We sell robotics equipment to schools, university labs and small workshops from a catalogue. Customers ask for a six-wheel-drive robot chassis with sprung wheels, to which they add their own battery, motor driver and controller.

1. It carries 6 kg on top, the customer's equipment included.
2. Any wheel can rise or drop without the others, with at least 20 mm of travel. It rides on its springs, not on its stops, from empty to full payload.
3. It is at most 320 mm long, 120 mm high without payload, and 250 mm wide at any point of wheel travel. It weighs at most 1.8 kg.
4. Standing with full payload, it keeps at least 15 mm of ground clearance.
5. It reaches 1.5 m/s on a level hard floor, climbs a 1 in 10 ramp continuously with full payload, and turns on the spot with that payload.
6. The top offers at least 250 by 70 mm for equipment, with a regular pattern of holes for M2.5 screws.
7. Customers use fused 12 V packs and two-channel motor drivers, whose output leads end in XT60 connectors. The chassis must accept these.
8. One hand control cuts the drive to all wheels, and can be reached with equipment mounted.
9. A teacher or technician can change a motor with hand tools and without soldering. Leads are protected wherever they could chafe.
10. Use is dry: classroom floors, paving and fine gravel, with dust and knocks against furniture.
11. We need 5,000 a year.
12. Our shop mills, turns, 3D prints, cuts and folds sheet, welds and paints. Regular suppliers cast, forge, extrude, stamp, mould plastics and rubber, wind springs, and sell motors, bearings, electrical parts and fittings.

---

**What the brief asks of one wheel**

1. I allow 1.5 kg for the chassis, so 7.5 kg stands on six wheels: 7.5 × 9.81 / 6 = 12.3 N each. On the 1 in 10 ramp the slope takes 7.4 N, and rolling at 5% takes 3.7 N. With a 36 mm wheel radius that is 11.1 × 0.036 / 6 = 0.07 N m a wheel, lasting.
2. Turning on the spot drags the tyres sideways. A wheel can't use more torque than makes it slip: 0.8 × 12.3 × 0.036 = 0.35 N m. That is the short peak.

**Letting each wheel move alone**

3. Each wheel gets a swing arm that reaches sideways from a fore-and-aft hinge. Parallel links would keep the wheels upright, but they need at least four pivots a wheel instead of one hinge. They would also have to straddle the 25 mm motor, which fills the space between wheel and hinge. The price of the single arm is that the wheel leans with it.
4. The hinges lie 13 mm either side of the centre, and the tyre's middle is 74.5 mm further out. The arm swings from 5° below level to 17° above, which moves the wheel 28 mm. Three like axles stand 105 mm apart, leaving 33 mm between the 72 mm tyres.
5. The tyre's crown has a 55 mm radius because of the lean. With full payload the arm stands 6° up, and the contact moves 55 × sin 6° = 6 mm, still on the crown.

**Standing the payload on the shocks**

6. There are two decks, 30 mm apart. The hinges hang under the lower one, and the shocks lean together in pairs under the upper one. With a single deck, the shocks' upper pins would need towers through the equipment space, as they lie 23 mm above the lower deck.
7. At full payload the wheel's moment about the hinge is 12.3 N × 73 mm, less 0.08 N m for the arm's and wheel's own weight: 0.82 N m. The shock acts at 39 mm, so it carries 21 N. Its upward share, 21 × sin 32° = 11 N, is about the whole sprung load. The sideways shares of a pair cancel in their bracket.
8. I choose a bought oil damper, 67 mm between eyes with 15 mm of stroke. The spring has 1.5 mm wire, a 12 mm mean diameter and ten active turns: 79,300 × 1.5⁴ / (8 × 12³ × 10) = 2.9 N/mm. With 0.3 mm of preload, 21 N takes 7 mm of stroke. With the same preload, a 2 N/mm spring would take about 10 mm and leave about 12 mm under the motors, which misses the brief.
9. A rubber bump stop meets the damper body after 12.5 mm. A threaded collar adjusts the preload.

**Driving from inside the arm**

10. The gearmotor lies inside the arm and drives the wheel directly, so no belt or jointed shaft has to follow the suspension. A 12 V, 4 W unit with a 34:1 gearbox turns 500 rpm unloaded, or 1.9 m/s. It gives 0.1 N m lasting against the 0.07 needed, and 0.49 N m briefly against 0.35. A 75:1 gearbox would give more torque but only 17,000 / 75 = 227 rpm, or 0.9 m/s.
11. A brass coupling grips the shaft's flat by a set screw. It drives the rim through a 12 mm hexagon, with an M4 screw to hold the wheel.
12. Where a wheel catches on an edge, peak torque pushes it forward with 0.49 / 0.036 = 13.6 N, which twists the arm with 1.0 N m. Two flanged ball bearings, 30 mm apart, take this as 33 N each. Brass bushes pass through them and are drawn to the bracket by screws from outside, where a key can reach.

**Two banks, one stop**

13. The left and right motors form two parallel banks, one for each driver channel. Three stalled motors draw 3 × 7 = 21 A. A 25 A two-pole switch breaks both feeds, and each bank has a 30 A XT60 inlet with its mouth down.
14. The switch sits in a tab bent up from the lower deck's left edge. Its lever stands 91 mm above the floor empty and 79 mm with full payload, and reaches about 26 mm past the deck, open from above.
15. Motor leads leave beside the hinge, where they move least, and pass a grommet in the hinge bracket. Each pair ends in a latching plug, whose socket snaps into the lower deck.
16. A driver that trips after 5 s above 6 A a channel notices a wheel jammed at full voltage, as one jammed motor and two running light draw 7 + 2 × 0.65 = 8.3 A. At half voltage they draw only 7 / 2 + 2 × 0.65 = 4.8 A, less than three motors at their rated 1.7 A, and the jammed one could burn. So each motor has a resettable fuse on its socket, in the red lead. It holds 1.6 A and trips at 3.2 A, below the jammed motor's 3.5 A; the next size, 1.85 A, trips only at 3.7 A. But 25 K of heat adds a tenth to the winding's resistance, which leaves 3.2 A, so the fuse may not trip. The ramp takes 0.65 + (1.7 - 0.65) × 0.07 / 0.1 = 1.4 A, and 1.6 A still gives 0.09 N m lasting.

**Making 5,000 a year**

- Decks, brackets and arms: 2 mm aluminium 5052-H32, stamped and painted black. The 30,000 arms a year justify a progressive die. The brackets' pin holes are drilled, and the arms' bearing seats reamed, after bending.
- Posts, hinge bushes and couplings: turned from brass hexagon, which gives a spanner or gripper its flats.
- Rims: moulded ABS, lacquered red. Two slides form the bead grooves.
- Tyres: compression-moulded natural rubber, hollow, over a ring of closed-cell foam.
- Springs: coiled, stress relieved and plated.
- Bought: gearmotors, dampers, bearings, switch, fuses, connectors, grommets and screws.

**Putting it together**

1. Screw the eight posts to the lower deck. Fit the loom with its sockets, inlets, splices and switch. The switch passes over the sockets, so stand the fuses on them afterwards. Glue each by its lower edge only, as it swells when it trips.
2. On the bench, press the bearings into the arms and hinge two arms in each bracket. Fit bump stop, spring and slotted seat to each damper, and pin two dampers in each shock bracket.
3. Bolt on the middle axle first, while there is room for the driver. Set its shocks on it and pin their lower eyes, then do the other two.
4. Bring the gearmotors up between the arms' cheeks, screw them in and fit the couplings.
5. Pass the motor plugs through the brackets, connect them and add the grommets.
6. Screw the top deck to the posts and shock brackets.
7. Glue the tyres over their foam and fit the wheels.

To change a motor, take off the wheel and coupling, unplug the motor, take out the split grommet and remove two screws. The motor then slides inward and drops out, and its plug follows through the bracket.

**Check against the brief**

1. Payload 6 kg: met by calculation for a centred payload, with 7 of 15 mm of stroke used. Off-centre loads are to be tested.
2. Travel 20 mm: met, 28 mm to the end of stroke and 24 mm to first touch of the bump stop. An empty chassis is too light to use all of it, and tilts instead. Riding on springs: met, 0.6 mm into the stroke empty and 7 mm full, with each collar set to its spring's length.
3. Size: met. It is 282 mm long and 108 mm high. It is 210 mm wide standing empty, and 220 mm with both arms of an axle fully up. Mass: met, 1.4 kg by specification; my estimate piece by piece is nearer 1.5 kg, to be weighed.
4. Clearance 15 mm: to be tested. It is 17 mm with full payload, centred, before the tyres give. Screwing the collars down 4 mm raises it to 23 mm, which the heavier side needs if the payload is off centre. Back them off to run empty: 4.3 × 2.9 = 12 N of preload against 3 N of load would hold the arms on their droop stops.
5. Speed: 1.5 m/s needs 80% of free speed, to be tested under load. Ramp: met by calculation at ordinary room temperature, where the fuses hold 1.6 A against the 1.4 A needed; to be tested in a warm room, where they hold less. Turning on the spot: the torque suffices, but only for seconds, as it exceeds the lasting rating; to be tested for heat, and for how long the fuses pass its 5 A a motor.
6. Top: met, 280 by 80 mm with 3 mm holes on a 14 by 12 mm grid, interrupted by six windows. Fourteen screw heads stand 2.4 mm proud.
7. Supply: met in voltage, channels and connectors. Turning on the spot with full payload draws roughly 3 × 7 × 0.35 / 0.49 = 15 A a channel, which the driver must stand for some seconds, and the pack and its fuse 30 A; whether customers' do is to be asked.
8. Stop: met, if equipment doesn't overhang the left edge.
9. Motor change: met, if spare motors come with leads and plug fitted. Leads: met where they pass through metal; whether they rub beside the moving hinges is to be tested.
10. Dust and knocks: to be tested. The gearmotors aren't sealed.
11. Volume: met by the processes chosen.
12. Processes: met. Suppliers stamp, mould and wind; the shop turns, drills and paints.

**Trade-offs I accept**

- A spring that carries 6 kg is stiff when empty. The arm then has only 1° of droop left, and a stone under one wheel tilts the chassis. The buyer has yet to say whether the wheels must move alone when empty too; that takes a softer spring and more stroke.
- Clearance falls to 8 mm where the bump stops begin and to 4 mm at the end of the stroke.
- The wheel's load acts 20.5 mm beyond the gearbox face, on the gearbox's own sleeve bearing. Its life is to be tested.
- The arm is an open U, which a hard crash can bend. This stays open: the tyres lead the deck by 1 mm, so a knock at 1.5 m/s puts 7.5 × 1.5² / 2 = 8.4 J into wheels and arms. Their strength is to be worked out, or a bumper added.
- The chassis has no main fuse, brake or encoder. The motors' fuses are slow, above all at half voltage, where a jam draws little more than trips them, and a warm room lowers what they hold. Below 3.2 / 7 = 46% of full voltage, or about half with a warm winding, a jam may not trip them at all, yet down to 1.7 / 7 = 24% it draws more than the motor's rated current and could burn it. Before release a stall test must show that they save the motor at half and full voltage and that it survives a jam at 40%, yet that they let the loaded chassis turn on the spot and, in a warm room, climb the ramp. At 40% the jammed winding takes (2.8 / 1.7)² = 2.7 times its rated heat, so each motor needs a thermal cut-out too, which isn't in the model yet.

design.py (build123d, millimetres) builds the pieces and their assembly, and ends with product, the parts list, where each made piece names the folder of its shop programs. Its other words: bodies: what moves as one, the first standing still; joins: how the copies of a body hold; joints: a tree, each at 0 in the pose drawn; flexible: thin and springy; stops: copies that meet at the end of a range; loops: pins that close a linkage; couples: gears, screws, belts and cables; rolls: how it runs on the floor; springs: their two ends; cables: drawn only; order: each copy with the way it comes from, and how far; show: about six seconds of the product at work; along: threaded on before the wire is fixed; bends: pressed aside as the other moves; in_place: wound, tied or threaded where it sits; carries: the load of its use; yearly: how many are made in a year; spec: the ratings, loads, sizes and flows of such a product; drives: what moves each axis; tools: tool points with their payload; unit: two parts of one bought reducer or screw. Part 1 of 2:

FILE: design.py
"""Six-wheel-drive robot chassis with six sprung swing arms. X forward, Y left, Z up."""
from functools import cache
from math import acos, atan2, cos, degrees, hypot, radians, sin, tan

from build123d import *


# Sheet metal
SHEET = 2
BEND_R = 2
M3_CLEAR, M3_CLOSE = 3.4, 3.2  # bolted flat; pins and motor screws
M25_CLEAR = 2.6

# Decks and posts
DECK_L, DECK_W, DECK_R = 280, 80, 4
GRID_D, GRID_X, GRID_Y, GRID_COLUMNS, GRID_ROWS = 3, 14, 12, 20, 6
GRID_WEB = 3  # least metal between a grid hole and any other cut
AXLE_PITCH = 105
AXLES = (AXLE_PITCH, 0, -AXLE_PITCH)
WINDOW_L, WINDOW_W, WINDOW_R, WINDOW_X = 14, 36, 5, 12  # a pair over each shock bracket
NOTCH_L, NOTCH_Y, NOTCH_R = 30, 19, 3  # the shocks pass through these
POST_AF, POST_L, POST_THREAD, POST_DRILL = 5, 30, 6, 8
POSTS = [(x, y) for x in (133, 21, -21, -133) for y in (33, -33)]
PANEL_X, PANEL_W, PANEL_H, PANEL_R, RELIEF = -AXLE_PITCH / 2, 32, 28, 4, 3  # the switch's tab, bent up from the lower deck's left edge
SWITCH_Z, SWITCH_HOLE, KEY_D, KEY_Y = 18, 12.3, 3, 11  # above the lower deck; the key stops the switch turning
PANEL_Y = DECK_W / 2 - SHEET

# Hinge bracket and swing arm; the arm's sizes start at its hinge, Y outward
HINGE_Y, HINGE_DROP = 13, 23
HINGE_WEB_W, HINGE_EAR_R, HINGE_BOLT_Y = 34, 7.5, 9
PEGS, PEG_HOLE, PEG_PLAY, PEG_H = [(7, 11), (-7, -11)], 3.2, 0.2, 1.2  # half-shears that square each axle to the deck
LEAD_HOLE_D, LEAD_HOLE_Z = 8, 12.5
ARM_GAP, ARM_L, ARM_DEPTH = 28, 56, 18
ARM_KNEE, ARM_DIP, ARM_SWEEP_R, ARM_END_R = 18, 5, 70, 8.5
ARM_TOP = ARM_DEPTH / 2 - ARM_DIP
MOTOR_DROP = 7
EYE_U, EYE_W, EAR_R = 49, 11, 4  # the lower shock pin
TONGUE_NECK = 2  # half the width of the neck under the arm's fork, which lies on the shock's line
BEARING_BORE, BEARING_D, BEARING_W, FLANGE_D, FLANGE_W = 5, 9, 3, 10.2, 0.6  # MF95ZZ
RING_D, SHIELD_D = 6.1, 8.1
BEARING_SEAT, LEAD_IN = BEARING_D - 0.01, 0.3  # N7; the cheek is trapped between the flange inside and the bracket's leg outside
HINGE_ROOM, HINGE_FLOAT = 0.7, 0.05  # each side: from the bearing to the leg, and to the bush's head
RING_END = ARM_GAP / 2 - FLANGE_W
HINGE_GAP = 2 * (RING_END + BEARING_W + HINGE_ROOM)
HINGE_BUSH_D, HINGE_BUSH_L, HINGE_BUSH_AF, HINGE_BUSH_HEAD = BEARING_BORE - 0.03, HINGE_ROOM + BEARING_W + HINGE_FLOAT, 6, 1.4

# Shock bracket; the arm has the same fork
PIN_Y, PIN_DROP = 10, 7  # the upper shock pin
FORK_GAP, FORK_BOLT_Y = 9, 5.5
FORK_L = 2 * (PIN_Y + EAR_R)

# 25GA-370 gearmotor: two M3 holes 17 apart, 7 mm boss, 4 mm D-shaft
GEARBOX_D, GEARBOX_L, CAN_D, CAN_L, CAN_WALL = 25, 21, 24.4, 30.8, 0.8
MOTOR_SCREW_X, MOTOR_THREAD, BOSS_D, BOSS_L, BOSS_HOLE = 8.5, 5, 7, 2.5, 7.2
SHAFT_D, SHAFT_L, SHAFT_FLAT, FLAT_L = 4, 12, 1.5, 8
TAB_X, TAB_L = 8.5, 3.5
RATIO = 34

# Coupling: 12 mm wheel hexagon
HEX_AF, HEX_L, COUPLING_D, COUPLING_L, COUPLING_BORE_L = 12, 6, 10, 18, 10
COUPLING_Z, SET_SCREW_Z = 3, 4.5

# Rim and tyre; Z runs outward from the rim's inner edge
RIM_D, RIM_W, LIP_W = 50, 28, 1.6
BARREL_D, RIM_WALL, BEAD_W, RIB_W = 47, 1.6, 3.5, 1.2
HUB_D, HUB_BACK, HUB_SEAT, HUB_WEB, HUB_FRONT = 17, 10, 14.5, 2, 18
SOCKET_AF, RECESS_D, M4_CLEAR = HEX_AF + 0.2, 9, 4.3
SPOKES, SPOKE_W, SPOKE_DEPTH = 12, 2.6, 5.5
SPOKE_FACE = [(8, 17), (12, 21.5), (16, 25), (23, 26.8)]  # radius, height
STUDS, STUD_D, STUD_H, STUD_CIRCLE = 6, 2, 1.2, 6.4
DRAFT = 1
TYRE_D, TYRE_W, TYRE_WALL, CROWN_R, LUG_H, LUG_ROOT, LUG_PITCHES = 72, 32, 2.2, 55, 1.6, 29, 24
FOAM_D, FOAM_W = 65, 15  # closed-cell insert between the rim's ribs
CENTRE_LUG = [(-2, 0.8), (1.6, -0.4), (5.2, 4.6), (4, 6.4), (0.8, 6.4)]  # round the tyre, across it
SHOULDER_LUG = [(3.8, 8), (8.6, 8), (11.6, 12), (11.6, 18), (6, 18), (6, 12)]

# Shock: a model-car oil damper, bought filled and bled; Z runs from the upper eye toward the lower one
SHOCK_L, STROKE = 67, 15
EYE_D, EYE_WIDTH, BALL_D, BALL_NECK, BALL_L = 8.4, 4.4, 5.8, 4.4, FORK_GAP - 0.2
CAP_D, CAP_NOSE_D, CAP_NOSE, CAP_NECK, CAP_SHOULDER, CAP_CHAMFER, CAP_END = 13.5, 8.2, 3.1, 4.6, 5.2, 0.5, 11.5
BODY_D, BODY_PITCH, BODY_THREAD_END, BODY_END, GUIDE_D, GUIDE_L = 10, 0.5, 21, 37.5, 9, 1.5
CYLINDER_D, CYLINDER_FLOOR, PISTON_D, PISTON_L, ROD_BORE, ROD_D = 7, 26, 6.8, 2, 3, 2.95
CYLINDER_TOP = CYLINDER_FLOOR - PISTON_L - STROKE
COLLAR_D, COLLAR_L, COLLAR_Z, COLLAR_FLUTES = 14.5, 3, 12.5, 12  # it backs off 1 and screws down 5
SEAT_D, SEAT_Z, SEAT_SPIGOT, SEAT_L, SEAT_SLOT = 14, 57.5, 2.5, 3, 3.2
SHANK_D, SHANK_Z, SHANK_HOLE_L = 6, 56.5, 6
BUMPER_D, BUMPER_L, BUMPER_BORE, BUMPER_SLIT = 7, 5, 2.7, 1.5  # it meets the body after 12.5 of the stroke, and is half as long at the end
# 2.9 N/mm. The empty chassis sinks in by SAG, and 6 kg take 7 of the stroke, or 3.4 with the collars 4 down.
SPRING_D, SPRING_WIRE, SPRING_COILS, PRELOAD, SAG = 13.5, 1.5, 10, 0.3, 0.6
SPRING_FREE = SEAT_Z - COLLAR_Z - COLLAR_L + PRELOAD
SPRING_L = SPRING_FREE - PRELOAD - SAG

# Electrics
PLUG_W, PLUG_T, PLUG_L, PLUG_POLE, CUP_L, PLUG_EAR, PLUG_SCREW_X = 16, 8.2, 16, 3.6, 4, 4, 12.5  # XT60
PLUG_X, PLUG_Y = 42, {1: 32, -1: 20.5}  # left and right rail
SOCKET_X, SOCKET_Y = dict(zip(AXLES, (66, 46, -66))), 8
SOCKET_T, SOCKET_W, SOCKET_BACK, SOCKET_MOUTH, SOCKET_FLOOR, SOCKET_CATCH = 6, 8.2, 7, -9, -2.5, -5.5  # heights from the deck's top
SOCKET_NECK, PANEL_PLAY, BARB = (7, 10), 0.2, 0.5
FUSE_L, FUSE_T, FUSE_H = 12, 3, 9
FUSE_X, FUSE_Y, FUSE_LEAD = 4.5, 2, 2.5  # its middle from the socket's, toward the splice and outward; its lead's height
MOTOR_PLUG_T, MOTOR_PLUG_W, MOTOR_PLUG_TAIL, MOTOR_POLE = 3.4, 5.8, -14, 1.25  # with its latch it passes the hinge bracket's hole
SPLICE_D, SPLICE_L, SPLICE_Y, PLUS_X, MINUS_X = 5, 12, 2.6, -2.5 * GRID_X, 1.5 * GRID_X
LEAD_D, FEED_D = 1.6, 2.2
TIE_W, TIE_T = 2.5, 0.9
GROMMET_D, GROMMET_BORE, GROMMET_LIP = 10.5, 6, 1.2
SWITCH_W, SWITCH_L, SWITCH_H, BUSH_D, BUSH_L, LEVER_L = 18, 29, 17, 12, 11, 17  # full-size toggle, M12 x 1 bush
LUG_X, LUG_Y, LUG_L, LUG_T = 4.5, 10, 7, 0.8

LIFT = 6.5
PIN_Z = HINGE_DROP + SHEET + POST_L - PIN_DROP  # above the hinge
WHEEL_Z = COUPLING_Z + COUPLING_L - HUB_SEAT  # the rim's inner edge, from the motor's face


def arm_angle(length):
    """The arm's rise above level for a shock of that length."""
    pin, eye = hypot(PIN_Y - HINGE_Y, PIN_Z), hypot(EYE_U, EYE_W)
    between = acos((pin**2 + eye**2 - length**2) / (2 * pin * eye))
    return degrees(atan2(PIN_Z, PIN_Y - HINGE_Y) - between - atan2(EYE_W, EYE_U))


def shock_line(angle):
    """The shock's length and its slope below level for that rise of the arm."""
    a = radians(angle)
    out = HINGE_Y + EYE_U * cos(a) - EYE_W * sin(a) - PIN_Y
    down = PIN_Z - EYE_U * sin(a) - EYE_W * cos(a)
    return hypot(out, down), degrees(atan2(down, out))


DROOP, REST, BUMP = (arm_angle(SHOCK_L - stroke) for stroke in (0, SAG, STROKE))
LIFT_STROKE = SHOCK_L - SAG - shock_line(REST + LIFT)[0]
TYRE_U = ARM_L - SHEET + WHEEL_Z + RIM_W / 2
HINGE_Z = CROWN_R + (TYRE_D / 2 - CROWN_R + MOTOR_DROP) * cos(radians(REST)) - TYRE_U * sin(radians(REST))
LOWER_Z = HINGE_Z + HINGE_DROP  # undersides of the decks
TOP_Z = LOWER_Z + SHEET + POST_L
FLOOR_Z = LOWER_Z + SHEET  # the lower deck's top
BOTH = (1, -1)
ON_FACE = (Align.CENTER, Align.CENTER, Align.MIN)
UNDER_FACE = (Align.CENTER, Align.CENTER, Align.MAX)


def outline(corners):
    """A face from corners (x, y) or (x, y, radius)."""
    with BuildSketch() as sketch:
        with BuildLine():
            Polyline([c[:2] for c in corners], close=True)
        make_face()
        for x, y, radius in (c for c in corners if len(c) == 3):
            fillet(sketch.vertices().sort_by_distance((x, y, 0))[0], radius)
    return sketch.sketch.face()


def oblong(x, y, length, width, radius):
    return [(x + i * length / 2, y + j * width / 2, radius) for i, j in ((-1, -1), (1, -1), (1, 1), (-1, 1))]


def turned(profile):
    """The half section (radius, z) of a round piece, ready to revolve about Z."""
    return Plane.XZ * outline(profile)


def drill_point(d):
    return d / 2 / tan(radians(59))


def channel(gap, depth):
    """The section of a U: the web's outside on y = 0, the legs toward -y."""
    inner, outer = gap / 2, gap / 2 + SHEET
    return outline([(-outer, -depth), (-inner, -depth), (-inner, -SHEET, BEND_R), (inner, -SHEET, BEND_R),
                    (inner, -depth), (outer, -depth), (outer, 0, BEND_R + SHEET), (-outer, 0, BEND_R + SHEET)])


# ---------------------------------------------------------------- frame

def keyed(x, y, length, width, key):
    """An oblong with two corners cut off at its +x end."""
    a, b = length / 2, width / 2
    return [(x - a, y - b, 1), (x + a - key, y - b, 1), (x + a, y + key - b, 1), (x + a, y + b - key, 1), (x + a - key, y + b, 1), (x - a, y + b, 1)]


def panel_root(tip):
    """The lower deck's left edge at the switch's tab, from front to rear. tip: (y,) or (y, radius) of the tab's end."""
    half, floor = PANEL_W / 2, PANEL_Y - BEND_R - SHEET
    front = [(half + RELIEF, DECK_W / 2, 1), (half + RELIEF, floor, 1), (half, floor, 1), (half, *tip)]
    return [(PANEL_X + s * x, *rest) for s in BOTH for x, *rest in front[::s]]


def deck_cuts(lower, tip=(PANEL_Y - BEND_R,)):
    """A deck's outline, its windows and its holes (x, y, d)."""
    edge = oblong(0, 0, DECK_L, DECK_W, DECK_R)
    holes = [(x, y, M3_CLEAR) for x, y in POSTS]
    if lower:
        right = [(x + i * NOTCH_L / 2, -y, NOTCH_R) for x in AXLES[::-1] for i, y in ((-1, DECK_W / 2), (-1, NOTCH_Y), (1, NOTCH_Y), (1, DECK_W / 2))]
        left = [(-x, -y, r) for x, y, r in right]
        edge = [edge[0], *right, *edge[1:3], *left[:8], *panel_root(tip), *left[8:], edge[3]]
        windows = [oblong(x, s * SOCKET_Y, *(size + PANEL_PLAY for size in SOCKET_NECK), 1) for x in SOCKET_X.values() for s in BOTH]
        windows += [keyed(PLUG_X, y, PLUG_W + PANEL_PLAY, PLUG_T + PANEL_PLAY, 2) for y in PLUG_Y.values()]
        holes += [(x, s * HINGE_BOLT_Y, M3_CLEAR) for x in AXLES for s in BOTH]
        holes += [(x + a, b, PEG_HOLE) for x in AXLES for a, b in PEGS]
        holes += [(PLUG_X + s * PLUG_SCREW_X, y, M25_CLEAR) for y in PLUG_Y.values() for s in BOTH]
    else:
        windows = [oblong(x + s * WINDOW_X, 0, WINDOW_L, WINDOW_W, WINDOW_R) for x in AXLES for s in BOTH]
        holes += [(x, s * FORK_BOLT_Y, M3_CLOSE) for x in AXLES for s in BOTH]
    plate = (outline(edge) - [outline(w) for w in windows]).face()
    for spot in GridLocations(GRID_X, GRID_Y, GRID_COLUMNS, GRID_ROWS):
        x, y, _ = spot.position
        from_cuts = min(wire.distance_to((x, y, 0)) for wire in plate.wires())
        from_holes = min(hypot(x - a, y - b) - d / 2 for a, b, d in holes)
        if plate.is_inside((x, y, 0)) and min(from_cuts, from_holes) >= GRID_D / 2 + GRID_WEB:
            holes.append((x, y, GRID_D))
    return edge, windows, holes


def deck(lower):
    edge, windows, holes = deck_cuts(lower)
    with BuildPart() as plate:
        with BuildSketch():
            add(outline(edge))
            add([outline(w) for w in windows], mode=Mode.SUBTRACT)
            for size in {d for _, _, d in holes}:
                with Locations([(x, y) for x, y, d in holes if d == size]):
                    Circle(size / 2, mode=Mode.SUBTRACT)
        extrude(amount=SHEET)
    return plate.part


def make_top_deck():
    return deck(lower=False)


PANEL_HOLES = [(PANEL_X, SWITCH_HOLE), (PANEL_X - KEY_Y, KEY_D)]


def make_lower_deck():
    root, outer, top = PANEL_Y - BEND_R, PANEL_Y + SHEET, SHEET + PANEL_H
    with BuildPart() as plate:
        add(deck(lower=True))
        bend = [(root, 0), (outer, 0, BEND_R + SHEET - 0.001), (outer, top - PANEL_R), (PANEL_Y, top - PANEL_R), (PANEL_Y, SHEET, BEND_R - 0.001), (root, SHEET)]
        extrude(Plane.YZ.offset(PANEL_X) * outline(bend), amount=PANEL_W / 2, both=True)
        with BuildSketch(Plane.XZ.offset(-outer)):
            with Locations((PANEL_X, top - 2 * PANEL_R)):
                RectangleRounded(PANEL_W, 4 * PANEL_R, PANEL_R)
        extrude(amount=SHEET)
        with BuildSketch(Plane.XZ.offset(-outer)):
            for x, d in PANEL_HOLES:
                with Locations((x, SHEET + SWITCH_Z)):
                    Circle(d / 2)
        extrude(amount=SHEET, mode=Mode.SUBTRACT)
    return plate.part


def make_post():
    with BuildPart() as post:
        with BuildSketch():
            RegularPolygon(POST_AF / 2, 6, major_radius=False)
        extrude(amount=POST_L)
        revolve(turned([(0, 0), (2.4, 0), (3, 0.6), (3, POST_L - 0.6), (2.4, POST_L), (0, POST_L)]), Axis.Z, mode=Mode.INTERSECT)
        tapped = [(0, 0), (1.5, 0), (1.5, POST_THREAD), (1.25, POST_THREAD), (1.25, POST_DRILL), (0, POST_DRILL + drill_point(2.5))]
        revolve(turned(tapped), Axis.Z, mode=Mode.SUBTRACT)
        revolve(turned([(r, POST_L - z) for r, z in tapped]), Axis.Z, mode=Mode.SUBTRACT)
    return post.part


# Half of a leg (y, z), from the end of its bend
HINGE_LEG = [(HINGE_WEB_W / 2, -SHEET - BEND_R), (HINGE_Y + HINGE_EAR_R, HINGE_EAR_R - HINGE_DROP, 12),
             (HINGE_Y + HINGE_EAR_R, -HINGE_DROP - HINGE_EAR_R, HINGE_EAR_R)]
FORK_LEG = [(FORK_L / 2, -SHEET - BEND_R), (FORK_L / 2, -PIN_DROP - EAR_R, EAR_R)]


def bracket(gap, leg):
    """A U that hangs from z = 0, its legs across X."""
    half = [(leg[0][0], 0), *leg]
    with BuildPart() as bent:
        extrude(Plane.XZ * channel(gap, -leg[-1][1]), amount=leg[-1][0], both=True)
        extrude(Plane.YZ * outline([*half, *((-c[0], *c[1:]) for c in half[::-1])]), amount=gap, both=True, mode=Mode.INTERSECT)
    return bent.part


def make_hinge_bracket():
    with BuildPart() as part:
        add(bracket(HINGE_GAP, HINGE_LEG))
        with Locations((0, HINGE_BOLT_Y), (0, -HINGE_BOLT_Y)):
            Hole(M3_CLEAR / 2)
        with Locations(PEGS):
            Cylinder((PEG_HOLE - PEG_PLAY) / 2, PEG_H, align=ON_FACE)
            with Locations((0, 0, -SHEET)):
                Cylinder((PEG_HOLE - PEG_PLAY) / 2, PEG_H, align=ON_FACE, mode=Mode.SUBTRACT)
        with BuildSketch(Plane.YZ):
            with Locations((HINGE_Y, -HINGE_DROP), (-HINGE_Y, -HINGE_DROP)):
                Circle(M3_CLOSE / 2)
            with Locations((0, LEAD_HOLE_Z - HINGE_DROP)):
                Circle(LEAD_HOLE_D / 2)
        extrude(amount=HINGE_GAP, both=True, mode=Mode.SUBTRACT)
    return part.part


def make_shock_bracket():
    with BuildPart() as part:
        add(bracket(FORK_GAP, FORK_LEG))
        with Locations((0, FORK_BOLT_Y), (0, -FORK_BOLT_Y)):
            Hole(3 / 2)  # tapped M3
        with BuildSketch(Plane.YZ):
            with Locations((PIN_Y, -PIN_DROP), (-PIN_Y, -PIN_DROP)):
                Circle(M25_CLEAR / 2)
        extrude(amount=FORK_GAP, both=True, mode=Mode.SUBTRACT)
    return part.part


def cheek_corners():
    """The arm's side (y, z) between its two corners at the motor face: a band that sweeps up to the hinge."""
    slope, half = atan2(ARM_DIP, ARM_KNEE), ARM_DEPTH / 2
    end = [(-half * cos(slope) + s * half * sin(slope), half * sin(slope) + s * half * cos(slope), ARM_END_R) for s in (1, -1)]
    knee = [(ARM_KNEE + s * half * tan(slope / 2), s * half - ARM_DIP, ARM_SWEEP_R - s * half) for s in (1, -1)]
    return [knee[0], *end, knee[1]]


def make_swing_arm():
    ear_low, ear_top, ear_end, flat = EYE_W - EAR_R, EYE_W + EAR_R, EYE_U - EAR_R, FORK_GAP / 2 - BEND_R
    face = Plane.XZ.offset(-ARM_L)
    with BuildPart() as arm:
        extrude(Pos(0, ARM_L) * channel(ARM_GAP, ARM_L + ARM_DEPTH), amount=ARM_DEPTH, both=True)
        side = [(ARM_L, ARM_TOP), *cheek_corners(), (ARM_L, ARM_TOP - ARM_DEPTH)]
        extrude(Plane.YZ * outline(side), amount=ARM_GAP, both=True, mode=Mode.INTERSECT)
        neck = [(TONGUE_NECK + 2, ARM_TOP - 1), (TONGUE_NECK + 2, ARM_TOP), (TONGUE_NECK, ARM_TOP, 1), (TONGUE_NECK, ear_low, flat - TONGUE_NECK - 0.001), (flat, ear_low), (flat, ear_top)]
        extrude(face * outline([*neck, *((-x, *rest) for x, *rest in neck[::-1])]), amount=SHEET, dir=(0, -1, 0))
        with BuildPart():
            extrude(Pos(0, ARM_L, EYE_W) * channel(FORK_GAP, ARM_L - ear_end), amount=EAR_R, both=True)
            ear = [(ARM_L, ear_low), (ARM_L, ear_top), (ear_end, ear_top, EAR_R - 0.01), (ear_end, ear_low, EAR_R - 0.01)]
            extrude(Plane.YZ * outline(ear), amount=FORK_GAP, both=True, mode=Mode.INTERSECT)
            with Locations(Plane.YZ * Pos(EYE_U, EYE_W)):
                Hole(M25_CLEAR / 2)
        with Locations(Plane.YZ):
            Hole(BEARING_SEAT / 2)
        for s in BOTH:
            with Locations(Rot(Y=90 * s) * Pos(Z=ARM_GAP / 2)):
                Cone(BEARING_SEAT / 2 + LEAD_IN, BEARING_SEAT / 2, LEAD_IN, align=ON_FACE, mode=Mode.SUBTRACT)
        with BuildSketch(face):
            with Locations((0, -MOTOR_DROP)):
                Circle(BOSS_HOLE / 2)
                with GridLocations(2 * MOTOR_SCREW_X, 0, 2, 1):
                    Circle(M3_CLOSE / 2)
        extrude(amount=SHEET, mode=Mode.SUBTRACT)
    return arm.part


def make_outer_ring():
    """With its balls and its sunk shields; z = 0 is the flange's seat."""
    back, bore, shield, sunk = FLANGE_W - BEARING_W, RING_D / 2 + 0.03, SHIELD_D / 2, 0.15
    with BuildPart() as ring:
        revolve(turned([(bore, back + sunk), (shield, back + sunk), (shield, back), (BEARING_D / 2 - 0.15, back), (BEARING_D / 2, back + 0.15), (BEARING_D / 2, 0),
                        (FLANGE_D / 2, 0), (FLANGE_D / 2, FLANGE_W), (shield, FLANGE_W), (shield, FLANGE_W - sunk), (bore, FLANGE_W - sunk)]), Axis.Z)
    return ring.part


def make_inner_ring():
    with BuildPart() as ring:
        with Locations((0, 0, FLANGE_W)):
            Cylinder(RING_D / 2, BEARING_W, align=UNDER_FACE)
        Hole(BEARING_BORE / 2)
    return ring.part


def make_hinge_bush():
    """z = 0 is the underside of its head. It slides through the bearing until it meets the bracket's leg, and is tapped M3."""
    r = HINGE_BUSH_D / 2
    with BuildPart() as bush:
        with BuildSketch():
            RegularPolygon(HINGE_BUSH_AF / 2, 6, major_radius=False)
        extrude(amount=-HINGE_BUSH_HEAD)
        revolve(turned([(0, 0), (r, 0), (r, HINGE_BUSH_L - LEAD_IN), (r - LEAD_IN, HINGE_BUSH_L), (0, HINGE_BUSH_L)]), Axis.Z)
        Hole(3 / 2)
    return bush.part


# ---------------------------------------------------------------- gearmotor

CAN_BACK = -GEARBOX_L - CAN_L


def make_gearbox():
    r = GEARBOX_D / 2
    with BuildPart() as box:
        revolve(turned([(2.02, BOSS_L), (BOSS_D / 2, BOSS_L), (BOSS_D / 2, 0), (r - 0.5, 0), (r, -0.5), (r, -GEARBOX_L), (3, -GEARBOX_L),
                        (3, 7 - GEARBOX_L), (2.02, 7 - GEARBOX_L), (2.02, -9.1), (6, -9.1), (6, -5.9), (2.02, -5.9)]), Axis.Z)
        with GridLocations(2 * MOTOR_SCREW_X, 0, 2, 1):
            Hole(3 / 2, MOTOR_THREAD)
    return box.part


def make_motor_can():
    r, front = CAN_D / 2, -GEARBOX_L
    with BuildPart() as can:
        revolve(turned([(1.02, front), (r, front, 1), (r, CAN_BACK + 2), (r - 0.3, CAN_BACK + 2), (r - 0.3, CAN_BACK), (3.2, CAN_BACK), (3.2, CAN_BACK - 2, 0.5),
                        (1.02, CAN_BACK - 2), (1.02, CAN_BACK + 2), (r - CAN_WALL, CAN_BACK + 2), (r - CAN_WALL, front - 2), (1.02, front - 2)]), Axis.Z)
        for start in (30, 210):  # two ferrite magnets
            revolve(Rot(Z=start) * turned(oblong(10.1, front - 12, 3, 17, 0.1)), Axis.Z, 120)
        with Locations((TAB_X, 0, CAN_BACK), (-TAB_X, 0, CAN_BACK)):
            Box(0.5, 2, TAB_L, align=UNDER_FACE)
            Box(3, 1.5, 8, align=ON_FACE)  # brush holders
        with Locations((0, 0, CAN_BACK + 7)):
            Box(2 * TAB_X, 1.5, 2)
            Cylinder(2.55, 2, mode=Mode.SUBTRACT)
    return can.part


def make_rotor():
    front = -GEARBOX_L
    with BuildPart() as rotor:
        revolve(turned([(0, front + 6.9), (2.4, front + 6.9), (2.4, front + 2), (1, front + 2), (1, front - 2.1), (2.5, front - 2.1), (2.5, front - 3.5),
                        (6.5, front - 3.5, 1), (6.5, front - 6), (8.3, front - 6), (8.3, front - 18), (6.5, front - 18), (6.5, front - 20.5, 1),
                        (2.5, front - 20.5), (2.5, CAN_BACK + 2.1), (1, CAN_BACK + 2.1), (1, CAN_BACK - 2), (0, CAN_BACK - 2)]), Axis.Z)
        with Locations((0, 0, front - 12)), PolarLocations(7, 3):
            Box(6, 1.6, 18, mode=Mode.SUBTRACT)
    return rotor.part


def make_output_shaft():
    r = SHAFT_D / 2 - 0.01
    with BuildPart() as shaft:
        revolve(turned([(0, SHAFT_L), (r - 0.3, SHAFT_L), (r, SHAFT_L - 0.3), (r, -6), (5.5, -6), (5.5, -9), (r, -9), (r, 7 - GEARBOX_L), (0, 7 - GEARBOX_L)]), Axis.Z)
        with Locations((0, -SHAFT_FLAT, SHAFT_L)):
            Box(SHAFT_D, 1, FLAT_L, align=(Align.CENTER, Align.MAX, Align.MAX), mode=Mode.SUBTRACT)
    return shaft.part


# ---------------------------------------------------------------- wheel

def make_coupling():
    r, hex_z = COUPLING_D / 2, COUPLING_L - HEX_L
    with BuildPart() as coupling:
        with BuildSketch():
            RegularPolygon(HEX_AF / 2, 6, major_radius=False)
        extrude(amount=COUPLING_L)
        revolve(turned([(2.3, 0), (r - 0.4, 0), (r, 0.4), (r, hex_z, 0.4), (7, hex_z), (7, COUPLING_L - 1), (6, COUPLING_L), (2, COUPLING_L),
                        (2, COUPLING_BORE_L), (SHAFT_D / 2, 0.3)]), Axis.Z, mode=Mode.INTERSECT)  # reamed 4 for the shaft, then tapped M4
        with Locations(Plane.XZ * Pos(0, SET_SCREW_Z)):
            Cylinder(3 / 2, r, align=ON_FACE, mode=Mode.SUBTRACT)
    return coupling.part


def spoke_back():
    """The surface behind the spokes (radius, z)."""
    return [(r, z - SPOKE_DEPTH) for r, z in SPOKE_FACE]


def make_rim():
    lip, seat, bore, lean = RIM_D / 2, BARREL_D / 2, BARREL_D / 2 - RIM_WALL, tan(radians(DRAFT))
    rib, waist, hub = LIP_W + BEAD_W, spoke_back()[-1][1], HUB_D / 2
    ridges = [(lip, 0.4), (lip, LIP_W), (seat, LIP_W), (seat, rib), (lip, rib), (lip, rib + RIB_W), (seat, rib + RIB_W)]
    with BuildPart() as rim:
        with BuildSketch(Plane.XZ):
            with BuildLine():
                face, back = Spline(SPOKE_FACE), Spline(spoke_back())
                Line(face @ 0, back @ 0)
                Line(face @ 1, back @ 1)
            make_face()
        revolve(axis=Axis.Z)
        taper = (RIM_W - HUB_BACK) * tan(radians(DRAFT))
        blade = Plane.YZ * outline([(-SPOKE_W / 2, HUB_BACK), (SPOKE_W / 2, HUB_BACK), (SPOKE_W / 2 - taper, RIM_W), (taper - SPOKE_W / 2, RIM_W)])
        with BuildPart(mode=Mode.INTERSECT):
            for k in range(SPOKES):
                extrude(Rot(Z=k * 360 / SPOKES) * Pos(hub - 2) * blade, amount=lip)
        revolve(turned([(bore + waist * lean, 0), (lip - 0.4, 0), *ridges, *((r, RIM_W - z) for r, z in ridges[:0:-1]), (lip, RIM_W, 1),
                        (bore + (RIM_W - waist) * lean, RIM_W, 1), (bore, waist)]), Axis.Z)
        revolve(turned([(0, HUB_BACK), (hub, HUB_BACK), (hub, HUB_BACK + 1), (hub - 0.1, HUB_FRONT, 0.5), (RECESS_D / 2 + 0.3, HUB_FRONT),
                        (RECESS_D / 2, HUB_SEAT + HUB_WEB), (0, HUB_SEAT + HUB_WEB)]), Axis.Z)
        with Locations((0, 0, HUB_FRONT)), PolarLocations(STUD_CIRCLE, STUDS, 180 / SPOKES):
            Cone(STUD_D / 2, STUD_D / 2 - 0.2, STUD_H, align=ON_FACE)
        with BuildSketch(Plane.XY.offset(HUB_SEAT)):  # the 12 mm wheel hexagon
            RegularPolygon(SOCKET_AF / 2, 6, major_radius=False)
        with BuildSketch(Plane.XY.offset(HUB_BACK)):
            RegularPolygon(SOCKET_AF / 2 + 0.05, 6, major_radius=False)
        loft(mode=Mode.SUBTRACT)
        Hole(M4_CLEAR / 2)
    return rim.part


def tyre_wall(out):
    """One half of the carcass (radius, z) from the rim's lip to the crown's middle, moved outward by out."""
    crown, side = TYRE_D / 2 - LUG_H + out, TYRE_W / 2 + min(out, 0)
    shoulder = 10
    fall = CROWN_R - (CROWN_R**2 - shoulder**2) ** 0.5
    return [(28, side), (crown - fall - 1.6 - out / 3, side - 2.1 + out / 4), (crown - fall, shoulder), (crown, 0)]


def tyre_section(out, foot):
    """The area under the wall at that offset, closed by the points of foot."""
    side, bulge, shoulder, crown = tyre_wall(out)
    flip = lambda p: (p[0], -p[1])
    with BuildSketch(Plane.XZ) as section:
        with BuildLine():
            for way in (lambda p: p, flip):
                Polyline([way(p) for p in (*foot, side)])
                ThreePointArc(way(side), way(bulge), way(shoulder))
            ThreePointArc(shoulder, crown, flip(shoulder))
            Line(foot[0], flip(foot[0]))
        make_face()
    return section.sketch


BEAD_OUT, BEAD_IN = RIM_W / 2 - LIP_W, RIM_W / 2 - LIP_W - BEAD_W
TYRE_FOOT = [(BARREL_D / 2, BEAD_OUT), (RIM_D / 2, BEAD_OUT), (RIM_D / 2, RIM_W / 2), (26.2, TYRE_W / 2 - 0.4)]
TYRE_ROOM = [(0, BEAD_IN), (26, BEAD_IN), (27, BEAD_OUT + 0.6)]


@cache
def tyre_outside():
    """The carcass before it is hollowed, with four staggered rows of blocks; z = 0 is its middle."""
    pitch, blocks = 360 / LUG_PITCHES, []
    for side, turn in ((1, 0), (-1, pitch / 2)):
        for lug in (CENTRE_LUG, SHOULDER_LUG):
            middle = sum(a for a, _ in lug) / len(lug)
            block = Plane.YZ.offset(LUG_ROOT) * outline([(a - middle, side * z) for a, z in lug[::side]])
            blocks += [Rot(Z=k * pitch + turn + degrees(middle / (TYRE_D / 2))) * block for k in range(LUG_PITCHES)]
    with BuildPart() as solid:
        extrude(Sketch(blocks), amount=TYRE_D / 2 - LUG_ROOT + 1)
        revolve(tyre_section(LUG_H, TYRE_FOOT), Axis.Z, mode=Mode.INTERSECT)
        revolve(tyre_section(0, TYRE_FOOT), Axis.Z)
    return solid.part


def make_tyre():
    with BuildPart() as tyre:
        add(tyre_outside())
        revolve(tyre_section(-TYRE_WALL, TYRE_ROOM), Axis.Z, mode=Mode.SUBTRACT)  # hollow
    return tyre.part


def make_tyre_foam():
    with BuildPart() as foam:
        Cylinder(FOAM_D / 2, FOAM_W)
        Hole(BARREL_D / 2)
    return foam.part


# ---------------------------------------------------------------- shock

def ball_socket():
    """The room in an eye for its pivot ball."""
    with BuildPart() as room:
        Sphere(BALL_D / 2 + 0.03)
        Cylinder(BALL_NECK / 2 + 0.3, EYE_D, rotation=(0, 90, 0))
    return room.part


def make_shock_body():
    """With its cap and rod guide."""
    cap, r, guide, floor = CAP_D / 2, BODY_D / 2, BODY_END - GUIDE_L, CYLINDER_FLOOR
    with BuildPart() as body:
        revolve(turned([(0, CAP_NOSE), (CAP_NOSE_D / 2 - 1, CAP_NOSE), (CAP_NOSE_D / 2, CAP_NECK), (cap - CAP_CHAMFER, CAP_SHOULDER), (cap, CAP_SHOULDER + CAP_CHAMFER),
                        (cap, CAP_END - 0.3), (cap - 0.3, CAP_END), (r, CAP_END), (r, guide - 0.4), (GUIDE_D / 2, guide), (GUIDE_D / 2, BODY_END), (ROD_BORE / 2, BODY_END),
                        (ROD_BORE / 2, floor), (CYLINDER_D / 2, floor), (CYLINDER_D / 2, CYLINDER_TOP), (0, CYLINDER_TOP)]), Axis.Z)
        Cylinder(EYE_D / 2, EYE_WIDTH, rotation=(0, 90, 0))
        Box(EYE_WIDTH, EYE_D, CAP_SHOULDER, align=ON_FACE)
        add(ball_socket(), mode=Mode.SUBTRACT)
    return body.part


def make_collar():
    with BuildPart() as collar:
        with BuildSketch():
            Circle(COLLAR_D / 2)
            Circle(BODY_D / 2, mode=Mode.SUBTRACT)
            with PolarLocations(COLLAR_D / 2 + 0.4, COLLAR_FLUTES):
                Circle(0.8, mode=Mode.SUBTRACT)
        extrude(amount=COLLAR_L)
    return collar.part


def make_shock_rod():
    """With its piston; z = 0 is the piston's underside."""
    r, end = ROD_D / 2, SHANK_Z + SHANK_HOLE_L - CYLINDER_FLOOR
    with BuildPart() as rod:
        revolve(turned([(0, -PISTON_L), (PISTON_D / 2, -PISTON_L), (PISTON_D / 2, 0), (r, 0), (r, end), (0, end)]), Axis.Z)
    return rod.part


def make_bump_stop():
    """z = 0 lies on the spring seat. It is pushed on to the rod through its slit, and grips it."""
    r, bore = BUMPER_D / 2, BUMPER_BORE / 2
    with BuildPart() as stop:
        revolve(turned([(bore, 0), (r, 0), (r, 1.5 - BUMPER_L), (r - 1, -BUMPER_L), (bore, -BUMPER_L)]), Axis.Z)
        Box(r, BUMPER_SLIT, BUMPER_L, align=(Align.MIN, Align.CENTER, Align.MAX), mode=Mode.SUBTRACT)
    return stop.part


def make_spring(length=SPRING_L):
    with BuildPart() as spring:
        Cylinder(SPRING_D / 2, length, align=ON_FACE)
        Hole(SPRING_D / 2 - SPRING_WIRE)
    return spring.part


def make_pressed_spring():
    return make_spring(SPRING_L - LIFT_STROKE)


def make_spring_seat():
    """z = 0 carries the spring. Its slot passes over the rod, and the spring then holds its socket on the eye's shank."""
    r, spigot, socket = SEAT_D / 2, SPRING_D / 2 - SPRING_WIRE - 0.15, SHANK_D / 2 + 0.1
    with BuildPart() as seat:
        revolve(turned([(0, -SEAT_SPIGOT), (spigot - 0.2, -SEAT_SPIGOT, 0.5), (spigot, 0), (r, 0), (r, 1.4), (socket + 1.4, SEAT_L),
                        (socket + 0.2, SEAT_L), (socket, SHANK_Z - SEAT_Z), (0, SHANK_Z - SEAT_Z)]), Axis.Z)
        Hole(SEAT_SLOT / 2)
        Box(SEAT_D, SEAT_SLOT, SEAT_D, align=(Align.MIN, Align.CENTER, Align.CENTER), mode=Mode.SUBTRACT)
    return seat.part


def make_shock_eye():
    top = SHANK_Z - SHOCK_L
    with BuildPart() as eye:
        Cylinder(EYE_D / 2, EYE_WIDTH, rotation=(0, 90, 0))
        revolve(turned([(0, top + SHANK_HOLE_L), (ROD_D / 2, top + SHANK_HOLE_L), (ROD_D / 2, top), (SHANK_D / 2, top), (SHANK_D / 2, -EYE_D / 2 - 0.5),
                        (EYE_WIDTH / 2 - 0.2, -BALL_D / 2 - 0.3), (0, -BALL_D / 2 - 0.3)]), Axis.Z)
        add(ball_socket(), mode=Mode.SUBTRACT)
    return eye.part


def make_pivot_ball():
    """The fork is drawn shut on its necks, and the eye rocks on the ball."""
    with BuildPart() as ball:
        Cylinder(BALL_NECK / 2, BALL_L)
        chamfer(ball.edges().filter_by(GeomType.CIRCLE), LEAD_IN)
        Sphere(BALL_D / 2)
        Hole(M25_CLEAR / 2)
    return ball.part


# ---------------------------------------------------------------- standard parts

def make_screw(d, length):
    """ISO 7045 pan head with a cross recess."""
    head, high = {2.5: (5, 2.1), 3: (5.6, 2.4), 4: (8, 3.1)}[d]
    with BuildPart() as screw:
        revolve(turned([(0, -length), (0.38 * d, -length), (d / 2, 0.12 * d - length), (d / 2, 0), (head / 2, 0), (head / 2, high, high / 2), (0, high)]), Axis.Z)
        for turn in (0, 90):
            extrude(Rot(Z=turn) * turned([(-d / 2, high), (-d / 6, high / 3), (d / 6, high / 3), (d / 2, high)]), amount=d / 9, both=True, mode=Mode.SUBTRACT)
    return screw.part


def make_nut(d, flats, high, collar=0):
    """A hexagon nut; with a collar, a nylon-insert locknut."""
    r = flats / 2
    with BuildPart() as nut:
        with BuildSketch():
            RegularPolygon(r, 6, major_radius=False)
        extrude(amount=high)
        revolve(turned([(0, 0), (r, 0), (1.2 * r, 0.16 * r), (1.2 * r, high - 0.16 * r), (r, high), (0, high)]), Axis.Z, mode=Mode.INTERSECT)
        if collar:
            with Locations((0, 0, high)):
                Cone(0.94 * r, 0.8 * r, collar, align=ON_FACE)
        Hole(d / 2)
    return nut.part


def make_cap_screw():
    """ISO 4762 M3 x 6."""
    with BuildPart() as screw:
        revolve(turned([(0, -6), (1.15, -6), (1.5, -5.64), (1.5, 0), (2.75, 0), (2.75, 2.7), (2.5, 3), (0, 3)]), Axis.Z)
        with BuildSketch(Plane.XY.offset(3)):
            RegularPolygon(1.25, 6, major_radius=False)
        extrude(amount=-1.65, mode=Mode.SUBTRACT)
    return screw.part


def make_set_screw():
    with BuildPart() as screw:
        revolve(turned([(0, 0), (1.5, 0), (1.5, -3.64), (1.15, -4), (0, -4)]), Axis.Z)
        with BuildSketch():
            RegularPolygon(0.75, 6, major_radius=False)
        extrude(amount=-1.5, mode=Mode.SUBTRACT)
    return screw.part


def make_grommet():
    bore, groove, r, half = GROMMET_BORE / 2, LEAD_HOLE_D / 2, GROMMET_D / 2, SHEET / 2
    with BuildPart() as grommet:
        revolve(turned([(bore, -half - GROMMET_LIP, 0.8), (r, -half - GROMMET_LIP, 1), (r, -half), (groove, -half), (groove, half), (r, half),
                        (r, half + GROMMET_LIP, 1), (bore, half + GROMMET_LIP, 0.8)]), Axis.Z)
    return grommet.part


def make_switch():
    """Its body stands on z = 0; bush, key and lever point to -Z. Each pole has two lugs, in line with the lever's throw."""
    with BuildPart() as switch:
        Box(SWITCH_W, SWITCH_L, SWITCH_H, align=ON_FACE)
        Cylinder(BUSH_D / 2, BUSH_L, align=UNDER_FACE)
        with Locations((0, KEY_Y)):
            Cylinder(KEY_D / 2 - 0.1, SHEET - 0.2, align=UNDER_FACE)
        with Locations(Pos(Z=1 - BUSH_L) * Rot(X=10)):
            Cone(2.5, 1.8, LEVER_L + 1, align=UNDER_FACE)
        with Locations((0, 0, SWITCH_H)), GridLocations(2 * LUG_X, 2 * LUG_Y, 2, 2):
            Box(5, LUG_T, LUG_L, align=ON_FACE)
    return switch.part


def make_plug():
    """A rail's inlet. Its ears lie on z = 0, its keyed mouth points down through the deck and its solder cups up."""
    mouth = Plane.XY.offset(-SHEET)
    with BuildPart() as plug:
        extrude(mouth * outline(keyed(0, 0, PLUG_W, PLUG_T, 2)), amount=PLUG_L, dir=(0, 0, 1))
        with BuildSketch():
            SlotCenterToCenter(2 * PLUG_SCREW_X - 1, PLUG_T)
            with GridLocations(2 * PLUG_SCREW_X, 0, 2, 1):
                Circle(2.5 / 2, mode=Mode.SUBTRACT)
        extrude(amount=PLUG_EAR)
        extrude(mouth * outline(keyed(0, 0, PLUG_W - 1.6, PLUG_T - 1.6, 1.6)), amount=PLUG_L / 2, dir=(0, 0, 1), mode=Mode.SUBTRACT)
        with Locations(mouth * Pos(Z=1)), GridLocations(2 * PLUG_POLE, 0, 2, 1):
            Cylinder(1.75, PLUG_L + CUP_L - 1, align=ON_FACE)
    return plug.part


def motor_plug_section(play=0):
    """One corner is cut off, so that it goes in one way only."""
    a, b = (MOTOR_PLUG_T + play) / 2, (MOTOR_PLUG_W + play) / 2
    return outline([(a, -b), (a, b), (1 - a, b), (-a, b - 1), (-a, -b)])


def make_motor_socket():
    """Its flange lies on z = 0, and two ears snap under the deck. Its mouth points down, and its catch to +X."""
    side, ear = SOCKET_W / 2, (SOCKET_NECK[1] + PANEL_PLAY) / 2 + BARB
    with BuildPart() as socket:
        extrude(Pos(Z=SOCKET_MOUTH) * outline(oblong(0, 0, SOCKET_T, SOCKET_W, 0.8)), amount=SOCKET_BACK - SOCKET_MOUTH, dir=(0, 0, 1))
        extrude(outline(oblong(0, 0, *SOCKET_NECK, 1)), amount=SHEET - 0.6, dir=(0, 0, -1))
        extrude(outline(oblong(0, 0, *(size + 2.5 for size in SOCKET_NECK), 1)), amount=1.2, dir=(0, 0, 1))
        leaf = [(side, SOCKET_MOUTH), (side + 0.7, SOCKET_MOUTH + 1), (ear, -SHEET), (ear - 0.7, -SHEET), (side, SOCKET_MOUTH + 1.5)]
        for turn in (0, 180):
            extrude(Rot(Z=turn) * (Plane.YZ * outline(leaf)), amount=1.5, both=True)
        extrude(turned([(SOCKET_T / 2, SOCKET_CATCH - 1.5), (SOCKET_T / 2 + BARB, SOCKET_CATCH), (SOCKET_T / 2, SOCKET_CATCH)]), amount=1.1, both=True)
        extrude(Pos(Z=SOCKET_FLOOR) * motor_plug_section(0.15), amount=SOCKET_FLOOR - SOCKET_MOUTH, dir=(0, 0, -1), mode=Mode.SUBTRACT)
    return socket.part


def make_motor_plug():
    """As it sits in its socket; the red lead's pole lies toward +Y."""
    wall, tail = SOCKET_T / 2 + 0.1, MOTOR_PLUG_TAIL
    with BuildPart() as plug:
        extrude(Pos(Z=tail) * motor_plug_section(), amount=SOCKET_FLOOR - tail, dir=(0, 0, 1))
        latch = [(1, tail), (wall + BARB + 0.7, tail), (wall + BARB + 0.7, SOCKET_CATCH + 1.5), (wall + BARB, SOCKET_CATCH + 1.5), (wall, SOCKET_CATCH),
                 (wall + BARB, SOCKET_CATCH), (wall + BARB, tail + 1.2), (1, tail + 1.2)]
        extrude(turned(latch), amount=1.1, both=True)
    return plug.part


def make_motor_fuse():
    """It stands on its socket's red pole, z = 0, and the red lead leaves the end toward the splice."""
    with BuildPart() as fuse:
        Box(FUSE_L, FUSE_T, FUSE_H, align=ON_FACE)
        fillet(fuse.edges().filter_by(Axis.Y), 1)
    return fuse.part


def make_splice():
    with BuildPart() as splice:
        Cylinder(SPLICE_D / 2, SPLICE_L, rotation=(0, 90, 0))
        chamfer(splice.edges().filter_by(GeomType.CIRCLE), 0.3)
    return splice.part


def make_cable_tie(load):
    """Drawn closed through two grid holes, round a deck (z = 0 down) and a load of that height on it."""
    width, height = GRID_Y - TIE_T, load + SHEET
    with BuildPart() as tie:
        with BuildSketch(Plane.YZ):
            with Locations((0, height / 2 - SHEET)):
                RectangleRounded(width + 2 * TIE_T, height + 2 * TIE_T, TIE_T)
                Rectangle(width, height, mode=Mode.SUBTRACT)
        extrude(amount=TIE_W / 2, both=True)
        with Locations((0, width / 2 - 2, load)):
            Box(4.4, 4.4, 3.2, align=ON_FACE)
    return tie.part


# ---------------------------------------------------------------- places

class Corner:
    """The places of one wheel station; side is 1 on the left and -1 on the right."""

    def __init__(self, number, name, x, side, turn, lift=0):
        self.number, self.name, self.x, self.side, self.lift = number, name, x, side, lift
        self.angle = REST + lift
        self.length, self.slope = shock_line(self.angle)
        self.stroke = SHOCK_L - self.length
        station = Pos(x, 0, HINGE_Z) * Rot(Z=90 - 90 * side)
        self.hinge = station * Pos(Y=HINGE_Y)
        self.arm = self.hinge * Rot(X=self.angle)
        self.motor = self.arm * Pos(0, ARM_L - SHEET, -MOTOR_DROP) * Rot(X=-90)
        self.lead_way = -1 if x > 0 else 1  # toward its socket in the lower deck
        self.unit = self.motor * Rot(Z=90 + 90 * self.lead_way * side)  # its plus tab, at +X, is the one further from the socket
        self.socket = Pos(SOCKET_X[x], side * SOCKET_Y, FLOOR_Z) * Rot(Z=90 - 90 * side)
        self.fuse_way = -1 if x >= 0 else 1  # toward its plus splice
        self.fuse = Pos(SOCKET_X[x] + self.fuse_way * FUSE_X, side * (SOCKET_Y + FUSE_Y), FLOOR_Z + SOCKET_BACK)
        self.shaft = self.motor * Rot(Z=turn)
        self.rim = self.shaft * Pos(Z=WHEEL_Z)
        self.tyre = self.motor * Pos(Z=WHEEL_Z + RIM_W / 2) * Rot(Y=90 - 90 * side)
        self.pin = station * Pos(0, PIN_Y, PIN_Z)
        self.shock = self.pin * Rot(X=-90 - self.slope)
        self.rod = self.shock * Pos(Z=-self.stroke)
        self.eye = self.arm * Pos(0, EYE_U, EYE_W)
        self.head_way = side if x >= 0 else -side  # the shock screws' heads face the nearer end

    def copy(self, *pieces):
        return [f"{piece}-{self.number}" for piece in pieces]

    def pair(self, *pieces):
        return [f"{piece}-{2 * self.number - k}" for piece in pieces for k in (1, 0)]

    @property
    def spring(self):
        return "Pressed spring-1" if self.lift else f"Spring-{sum(not c.lift for c in CORNERS[:self.number])}"


CORNERS = [Corner(1, "front left", AXLES[0], 1, 0), Corner(2, "front right", AXLES[0], -1, 15),
           Corner(3, "middle left", AXLES[1], 1, 0), Corner(4, "middle right", AXLES[1], -1, 25, LIFT),
           Corner(5, "rear left", AXLES[2], 1, 0), Corner(6, "rear right", AXLES[2], -1, 5)]
MIDDLE_FIRST = sorted(AXLES, key=abs)
FLIP = Rot(X=180)
SWITCH_PLACE = Plane((PANEL_X, PANEL_Y, FLOOR_Z + SWITCH_Z), x_dir=(0, 0, 1), z_dir=(0, -1, 0)).location


def across(side, x):
    """A place at side * x whose Z points along side * X."""
    return Rot(Y=90 * side) * Pos(Z=x)

if __name__ == "__main__":
    top_deck, lower_deck, post = make_top_deck(), make_lower_deck(), make_post()
    hinge_bracket, shock_bracket, swing_arm = make_hinge_bracket(), make_shock_bracket(), make_swing_arm()
    outer_ring, inner_ring, hinge_bush = make_outer_ring(), make_inner_ring(), make_hinge_bush()
    gearbox, motor_can, rotor, output_shaft = make_gearbox(), make_motor_can(), make_rotor(), make_output_shaft()
    coupling, rim, tyre, tyre_foam = make_coupling(), make_rim(), make_tyre(), make_tyre_foam()
    shock_body, collar, shock_rod, shock_eye = make_shock_body(), make_collar(), make_shock_rod(), make_shock_eye()
    bump_stop, pivot_ball, spring_seat = make_bump_stop(), make_pivot_ball(), make_spring_seat()
    spring, pressed_spring = make_spring(), make_pressed_spring()
    m3x5, m3x6, m3x10, m4x8, m25x6, m25x18 = (make_screw(*size) for size in ((3, 5), (3, 6), (3, 10), (4, 8), (2.5, 6), (2.5, 18)))
    m3_nut, m25_nut, switch_nut = make_nut(3, 5.5, 2.4, 1.6), make_nut(2.5, 5, 2.2, 1.3), make_nut(BUSH_D, 14, 3)
    set_screw, cap_screw, switch, plug, grommet = make_set_screw(), make_cap_screw(), make_switch(), make_plug(), make_grommet()
    motor_socket, motor_plug, splice, lead_tie = make_motor_socket(), make_motor_plug(), make_splice(), make_cable_tie(SPLICE_D)
    motor_fuse = make_motor_fuse()
    assembly = Compound(children=[
        Location((0, 0, LOWER_Z)) * lower_deck,  # Lower deck-1
        Location((0, 0, TOP_Z)) * top_deck,  # Top deck-1
        *[Pos(x, y, LOWER_Z + SHEET) * post for x, y in POSTS],  # Post
        *[Pos(x, y, LOWER_Z) * FLIP * m3x6 for x, y in POSTS],  # Lower post screw
        *[Pos(x, y, TOP_Z + SHEET) * m3x6 for x, y in POSTS],  # Upper post screw
        *[Pos(x, 0, LOWER_Z) * hinge_bracket for x in AXLES],  # Hinge bracket
        *[Pos(x, s * HINGE_BOLT_Y, LOWER_Z + SHEET) * m3x10 for x in AXLES for s in BOTH],  # Bracket bolt
        *[Pos(x, s * HINGE_BOLT_Y, LOWER_Z - SHEET) * FLIP * m3_nut for x in AXLES for s in BOTH],  # Bracket nut
        *[Pos(x, 0, TOP_Z) * shock_bracket for x in AXLES],  # Shock bracket
        *[Pos(x, s * FORK_BOLT_Y, TOP_Z + SHEET) * m3x5 for x in AXLES for s in BOTH],  # Fork bolt
        *[c.arm * swing_arm for c in CORNERS],  # Swing arm
        *[c.arm * across(s, ARM_GAP / 2) * FLIP * outer_ring for c in CORNERS for s in BOTH],  # Bearing outer ring
        *[c.hinge * across(s, ARM_GAP / 2) * FLIP * inner_ring for c in CORNERS for s in BOTH],  # Bearing inner ring
        *[c.hinge * across(s, RING_END - HINGE_FLOAT) * hinge_bush for c in CORNERS for s in BOTH],  # Hinge bush
        *[c.hinge * across(s, HINGE_GAP / 2 + SHEET) * cap_screw for c in CORNERS for s in BOTH],  # Hinge screw
        *[c.unit * gearbox for c in CORNERS],  # Gearbox
        *[c.unit * motor_can for c in CORNERS],  # Motor can
        *[c.unit * rotor for c in CORNERS],  # Rotor
        *[c.shaft * output_shaft for c in CORNERS],  # Output shaft
        *[c.motor * Pos(s * MOTOR_SCREW_X, 0, SHEET) * m3x6 for c in CORNERS for s in BOTH],  # Motor screw
        *[c.shaft * Pos(Z=COUPLING_Z) * coupling for c in CORNERS],  # Coupling
        *[c.shaft * Pos(0, -SHAFT_FLAT - 4, COUPLING_Z + SET_SCREW_Z) * Rot(X=90) * set_screw for c in CORNERS],  # Set screw
        *[c.rim * rim for c in CORNERS],  # Rim
        *[c.tyre * tyre for c in CORNERS],  # Tyre
        *[c.tyre * tyre_foam for c in CORNERS],  # Tyre foam
        *[c.rim * Pos(Z=HUB_SEAT + HUB_WEB) * m4x8 for c in CORNERS],  # Wheel screw
        *[c.shock * shock_body for c in CORNERS],  # Shock body
        *[c.shock * Pos(Z=COLLAR_Z) * collar for c in CORNERS],  # Collar
        *[c.rod * Pos(Z=CYLINDER_FLOOR) * shock_rod for c in CORNERS],  # Shock rod
        *[c.rod * Pos(Z=SEAT_Z - SEAT_SPIGOT) * bump_stop for c in CORNERS],  # Bump stop
        *[c.shock * Pos(Z=COLLAR_Z + COLLAR_L) * spring for c in CORNERS if not c.lift],  # Spring
        *[c.shock * Pos(Z=COLLAR_Z + COLLAR_L) * pressed_spring for c in CORNERS if c.lift],  # Pressed spring
        *[c.rod * Pos(Z=SEAT_Z) * spring_seat for c in CORNERS],  # Spring seat
        *[c.rod * Pos(Z=SHOCK_L) * shock_eye for c in CORNERS],  # Shock eye
        *[place * Rot(Y=90) * pivot_ball for c in CORNERS for place in (c.pin, c.eye)],  # Pivot ball
        *[c.pin * across(c.head_way, FORK_GAP / 2 + SHEET) * m25x18 for c in CORNERS],  # Upper shock screw
        *[c.eye * across(c.head_way, FORK_GAP / 2 + SHEET) * m25x18 for c in CORNERS],  # Lower shock screw
        *[place * across(-c.head_way, FORK_GAP / 2 + SHEET) * m25_nut for c in CORNERS for place in (c.pin, c.eye)],  # Shock nut
        *[Pos(c.x, 0, HINGE_Z + LEAD_HOLE_Z) * across(c.lead_way, (HINGE_GAP + SHEET) / 2) * grommet for c in CORNERS[::2]],  # Grommet
        SWITCH_PLACE * switch,  # Switch-1
        SWITCH_PLACE * Pos(Z=-SHEET) * FLIP * switch_nut,  # Switch nut-1
        *[Pos(PLUG_X, y, FLOOR_Z) * plug for y in PLUG_Y.values()],  # Plug
        *[Pos(PLUG_X + s * PLUG_SCREW_X, y, LOWER_Z) * FLIP * m25x6 for y in PLUG_Y.values() for s in BOTH],  # Plug screw
        *[c.socket * motor_socket for c in CORNERS],  # Motor socket
        *[c.socket * motor_plug for c in CORNERS],  # Motor plug
        *[c.fuse * motor_fuse for c in CORNERS],  # Motor fuse
        *[Pos(x, s * SPLICE_Y, FLOOR_Z + SPLICE_D / 2) * splice for x in (PLUS_X, MINUS_X) for s in BOTH],  # Splice
        *[Pos(x, 0, FLOOR_Z) * lead_tie for x in (PLUS_X, MINUS_X)],  # Lead tie
    ])


# ---------------------------------------------------------------- how it works and goes together

def at(place, x=0, y=0, z=0):
    return list((place * Pos(x, y, z)).position)


def way(place, x=0, y=0, z=0):
    return list((place * Pos(x, y, z)).position - place.position)


def put(copies, source, travel):
    return {"put": copies, "from": source, "travel": travel}


def numbered(piece, count):
    return [f"{piece}-{k + 1}" for k in range(count)]


X, BACK, UP, DOWN = [1, 0, 0], [-1, 0, 0], [0, 0, 1], [0, 0, -1]


def corner_bodies(c):
    return {f"{c.name} arm": [*c.copy("Swing arm", "Gearbox", "Motor can", "Lower shock screw"), *c.pair("Bearing outer ring", "Motor screw"),
                              *c.pair("Pivot ball", "Shock nut")[1::2]],
            f"{c.name} wheel": c.copy("Output shaft", "Coupling", "Set screw", "Rim", "Tyre", "Tyre foam", "Wheel screw"),
            f"{c.name} rotor": c.copy("Rotor"),
            f"{c.name} shock": c.copy("Shock body", "Collar"),
            f"{c.name} rod": [*c.copy("Shock rod", "Bump stop", "Spring seat", "Shock eye"), c.spring]}


def corner_joints(c):
    arm, shock = f"{c.name} arm", f"{c.name} shock"
    return [{"name": arm, "type": "hinge", "on": "frame", "moves": arm, "at": at(c.hinge), "axis": way(c.hinge, x=1), "range": [DROOP - c.angle, BUMP - c.angle],
             "holds_by": "posed" if c.lift else "load", "lifted": True},  # an arm drops to its stop only where its wheel leaves the floor
            {"name": f"{c.name} wheel", "type": "hinge", "on": arm, "moves": f"{c.name} wheel", "at": at(c.motor), "axis": way(c.motor, z=c.side)},
            {"name": f"{c.name} rotor", "type": "hinge", "on": arm, "moves": f"{c.name} rotor", "at": at(c.motor, z=-GEARBOX_L), "axis": way(c.motor, z=c.side)},
            {"name": shock, "type": "hinge", "on": "frame", "moves": shock, "at": at(c.pin), "axis": way(c.pin, x=1),
             "range": [c.slope - shock_line(angle)[1] for angle in (DROOP, BUMP)]},
            {"name": f"{c.name} rod", "type": "slide", "on": shock, "moves": f"{c.name} rod", "at": at(c.shock, z=BODY_END), "axis": way(c.shock, z=-1),
             "range": [-c.stroke, STROKE - c.stroke]}]


def corner_stops(c):
    return [{"joint": f"{c.name} arm", "at": end - c.angle, "between": c.copy(piece, "Shock body")} for end, piece in ((DROOP, "Shock rod"), (BUMP, "Bump stop"))]


def arm_steps(c):
    """On the bench: the bearings go into the arm and the arm into the hinge bracket, then a bush from inside and a screw from outside."""
    inside = [[way(c.hinge, x=-8 * s), [0, 0, -20]] for s in BOTH]
    rings = [{"put": c.pair("Bearing outer ring", "Bearing inner ring")[k::2], "path": path} for k, path in enumerate(inside)]
    steps = [{"group": f"{c.name} arm", "steps": [{"put": c.copy("Swing arm")}, *rings]}, put([f"@{c.name} arm"], way(c.arm, y=1), 25)]
    for s, path, bush, screw in zip(BOTH, inside, c.pair("Hinge bush"), c.pair("Hinge screw")):
        steps += [{"put": [bush], "path": path}, put([screw], way(c.hinge, x=s), 8)]
    return steps


def shock_steps(c):
    """On the bench: the bump stop is clipped on; the spring goes over the lower eye and is pushed back while its seat slips on; then the shock is pinned in its bracket."""
    back = way(c.shock, z=SHANK_Z - SEAT_Z - SEAT_L - 0.2)
    shock = [{"put": [*c.copy("Shock body", "Collar", "Shock rod", "Shock eye"), *c.pair("Pivot ball")]},
             put(c.copy("Bump stop"), way(c.shock, x=-1), BUMPER_D), put([c.spring], way(c.shock, z=1), 58),
             {"put": c.copy("Spring seat"), "path": [back, way(c.shock, x=-SEAT_D)], "aside": {copy: back for copy in c.copy("Bump stop")}}]
    return [{"group": f"{c.name} shock", "steps": shock}, put([f"@{c.name} shock"], way(c.shock, z=1), 15), *pin_steps(c, c.pin, "Upper shock screw", 0)]
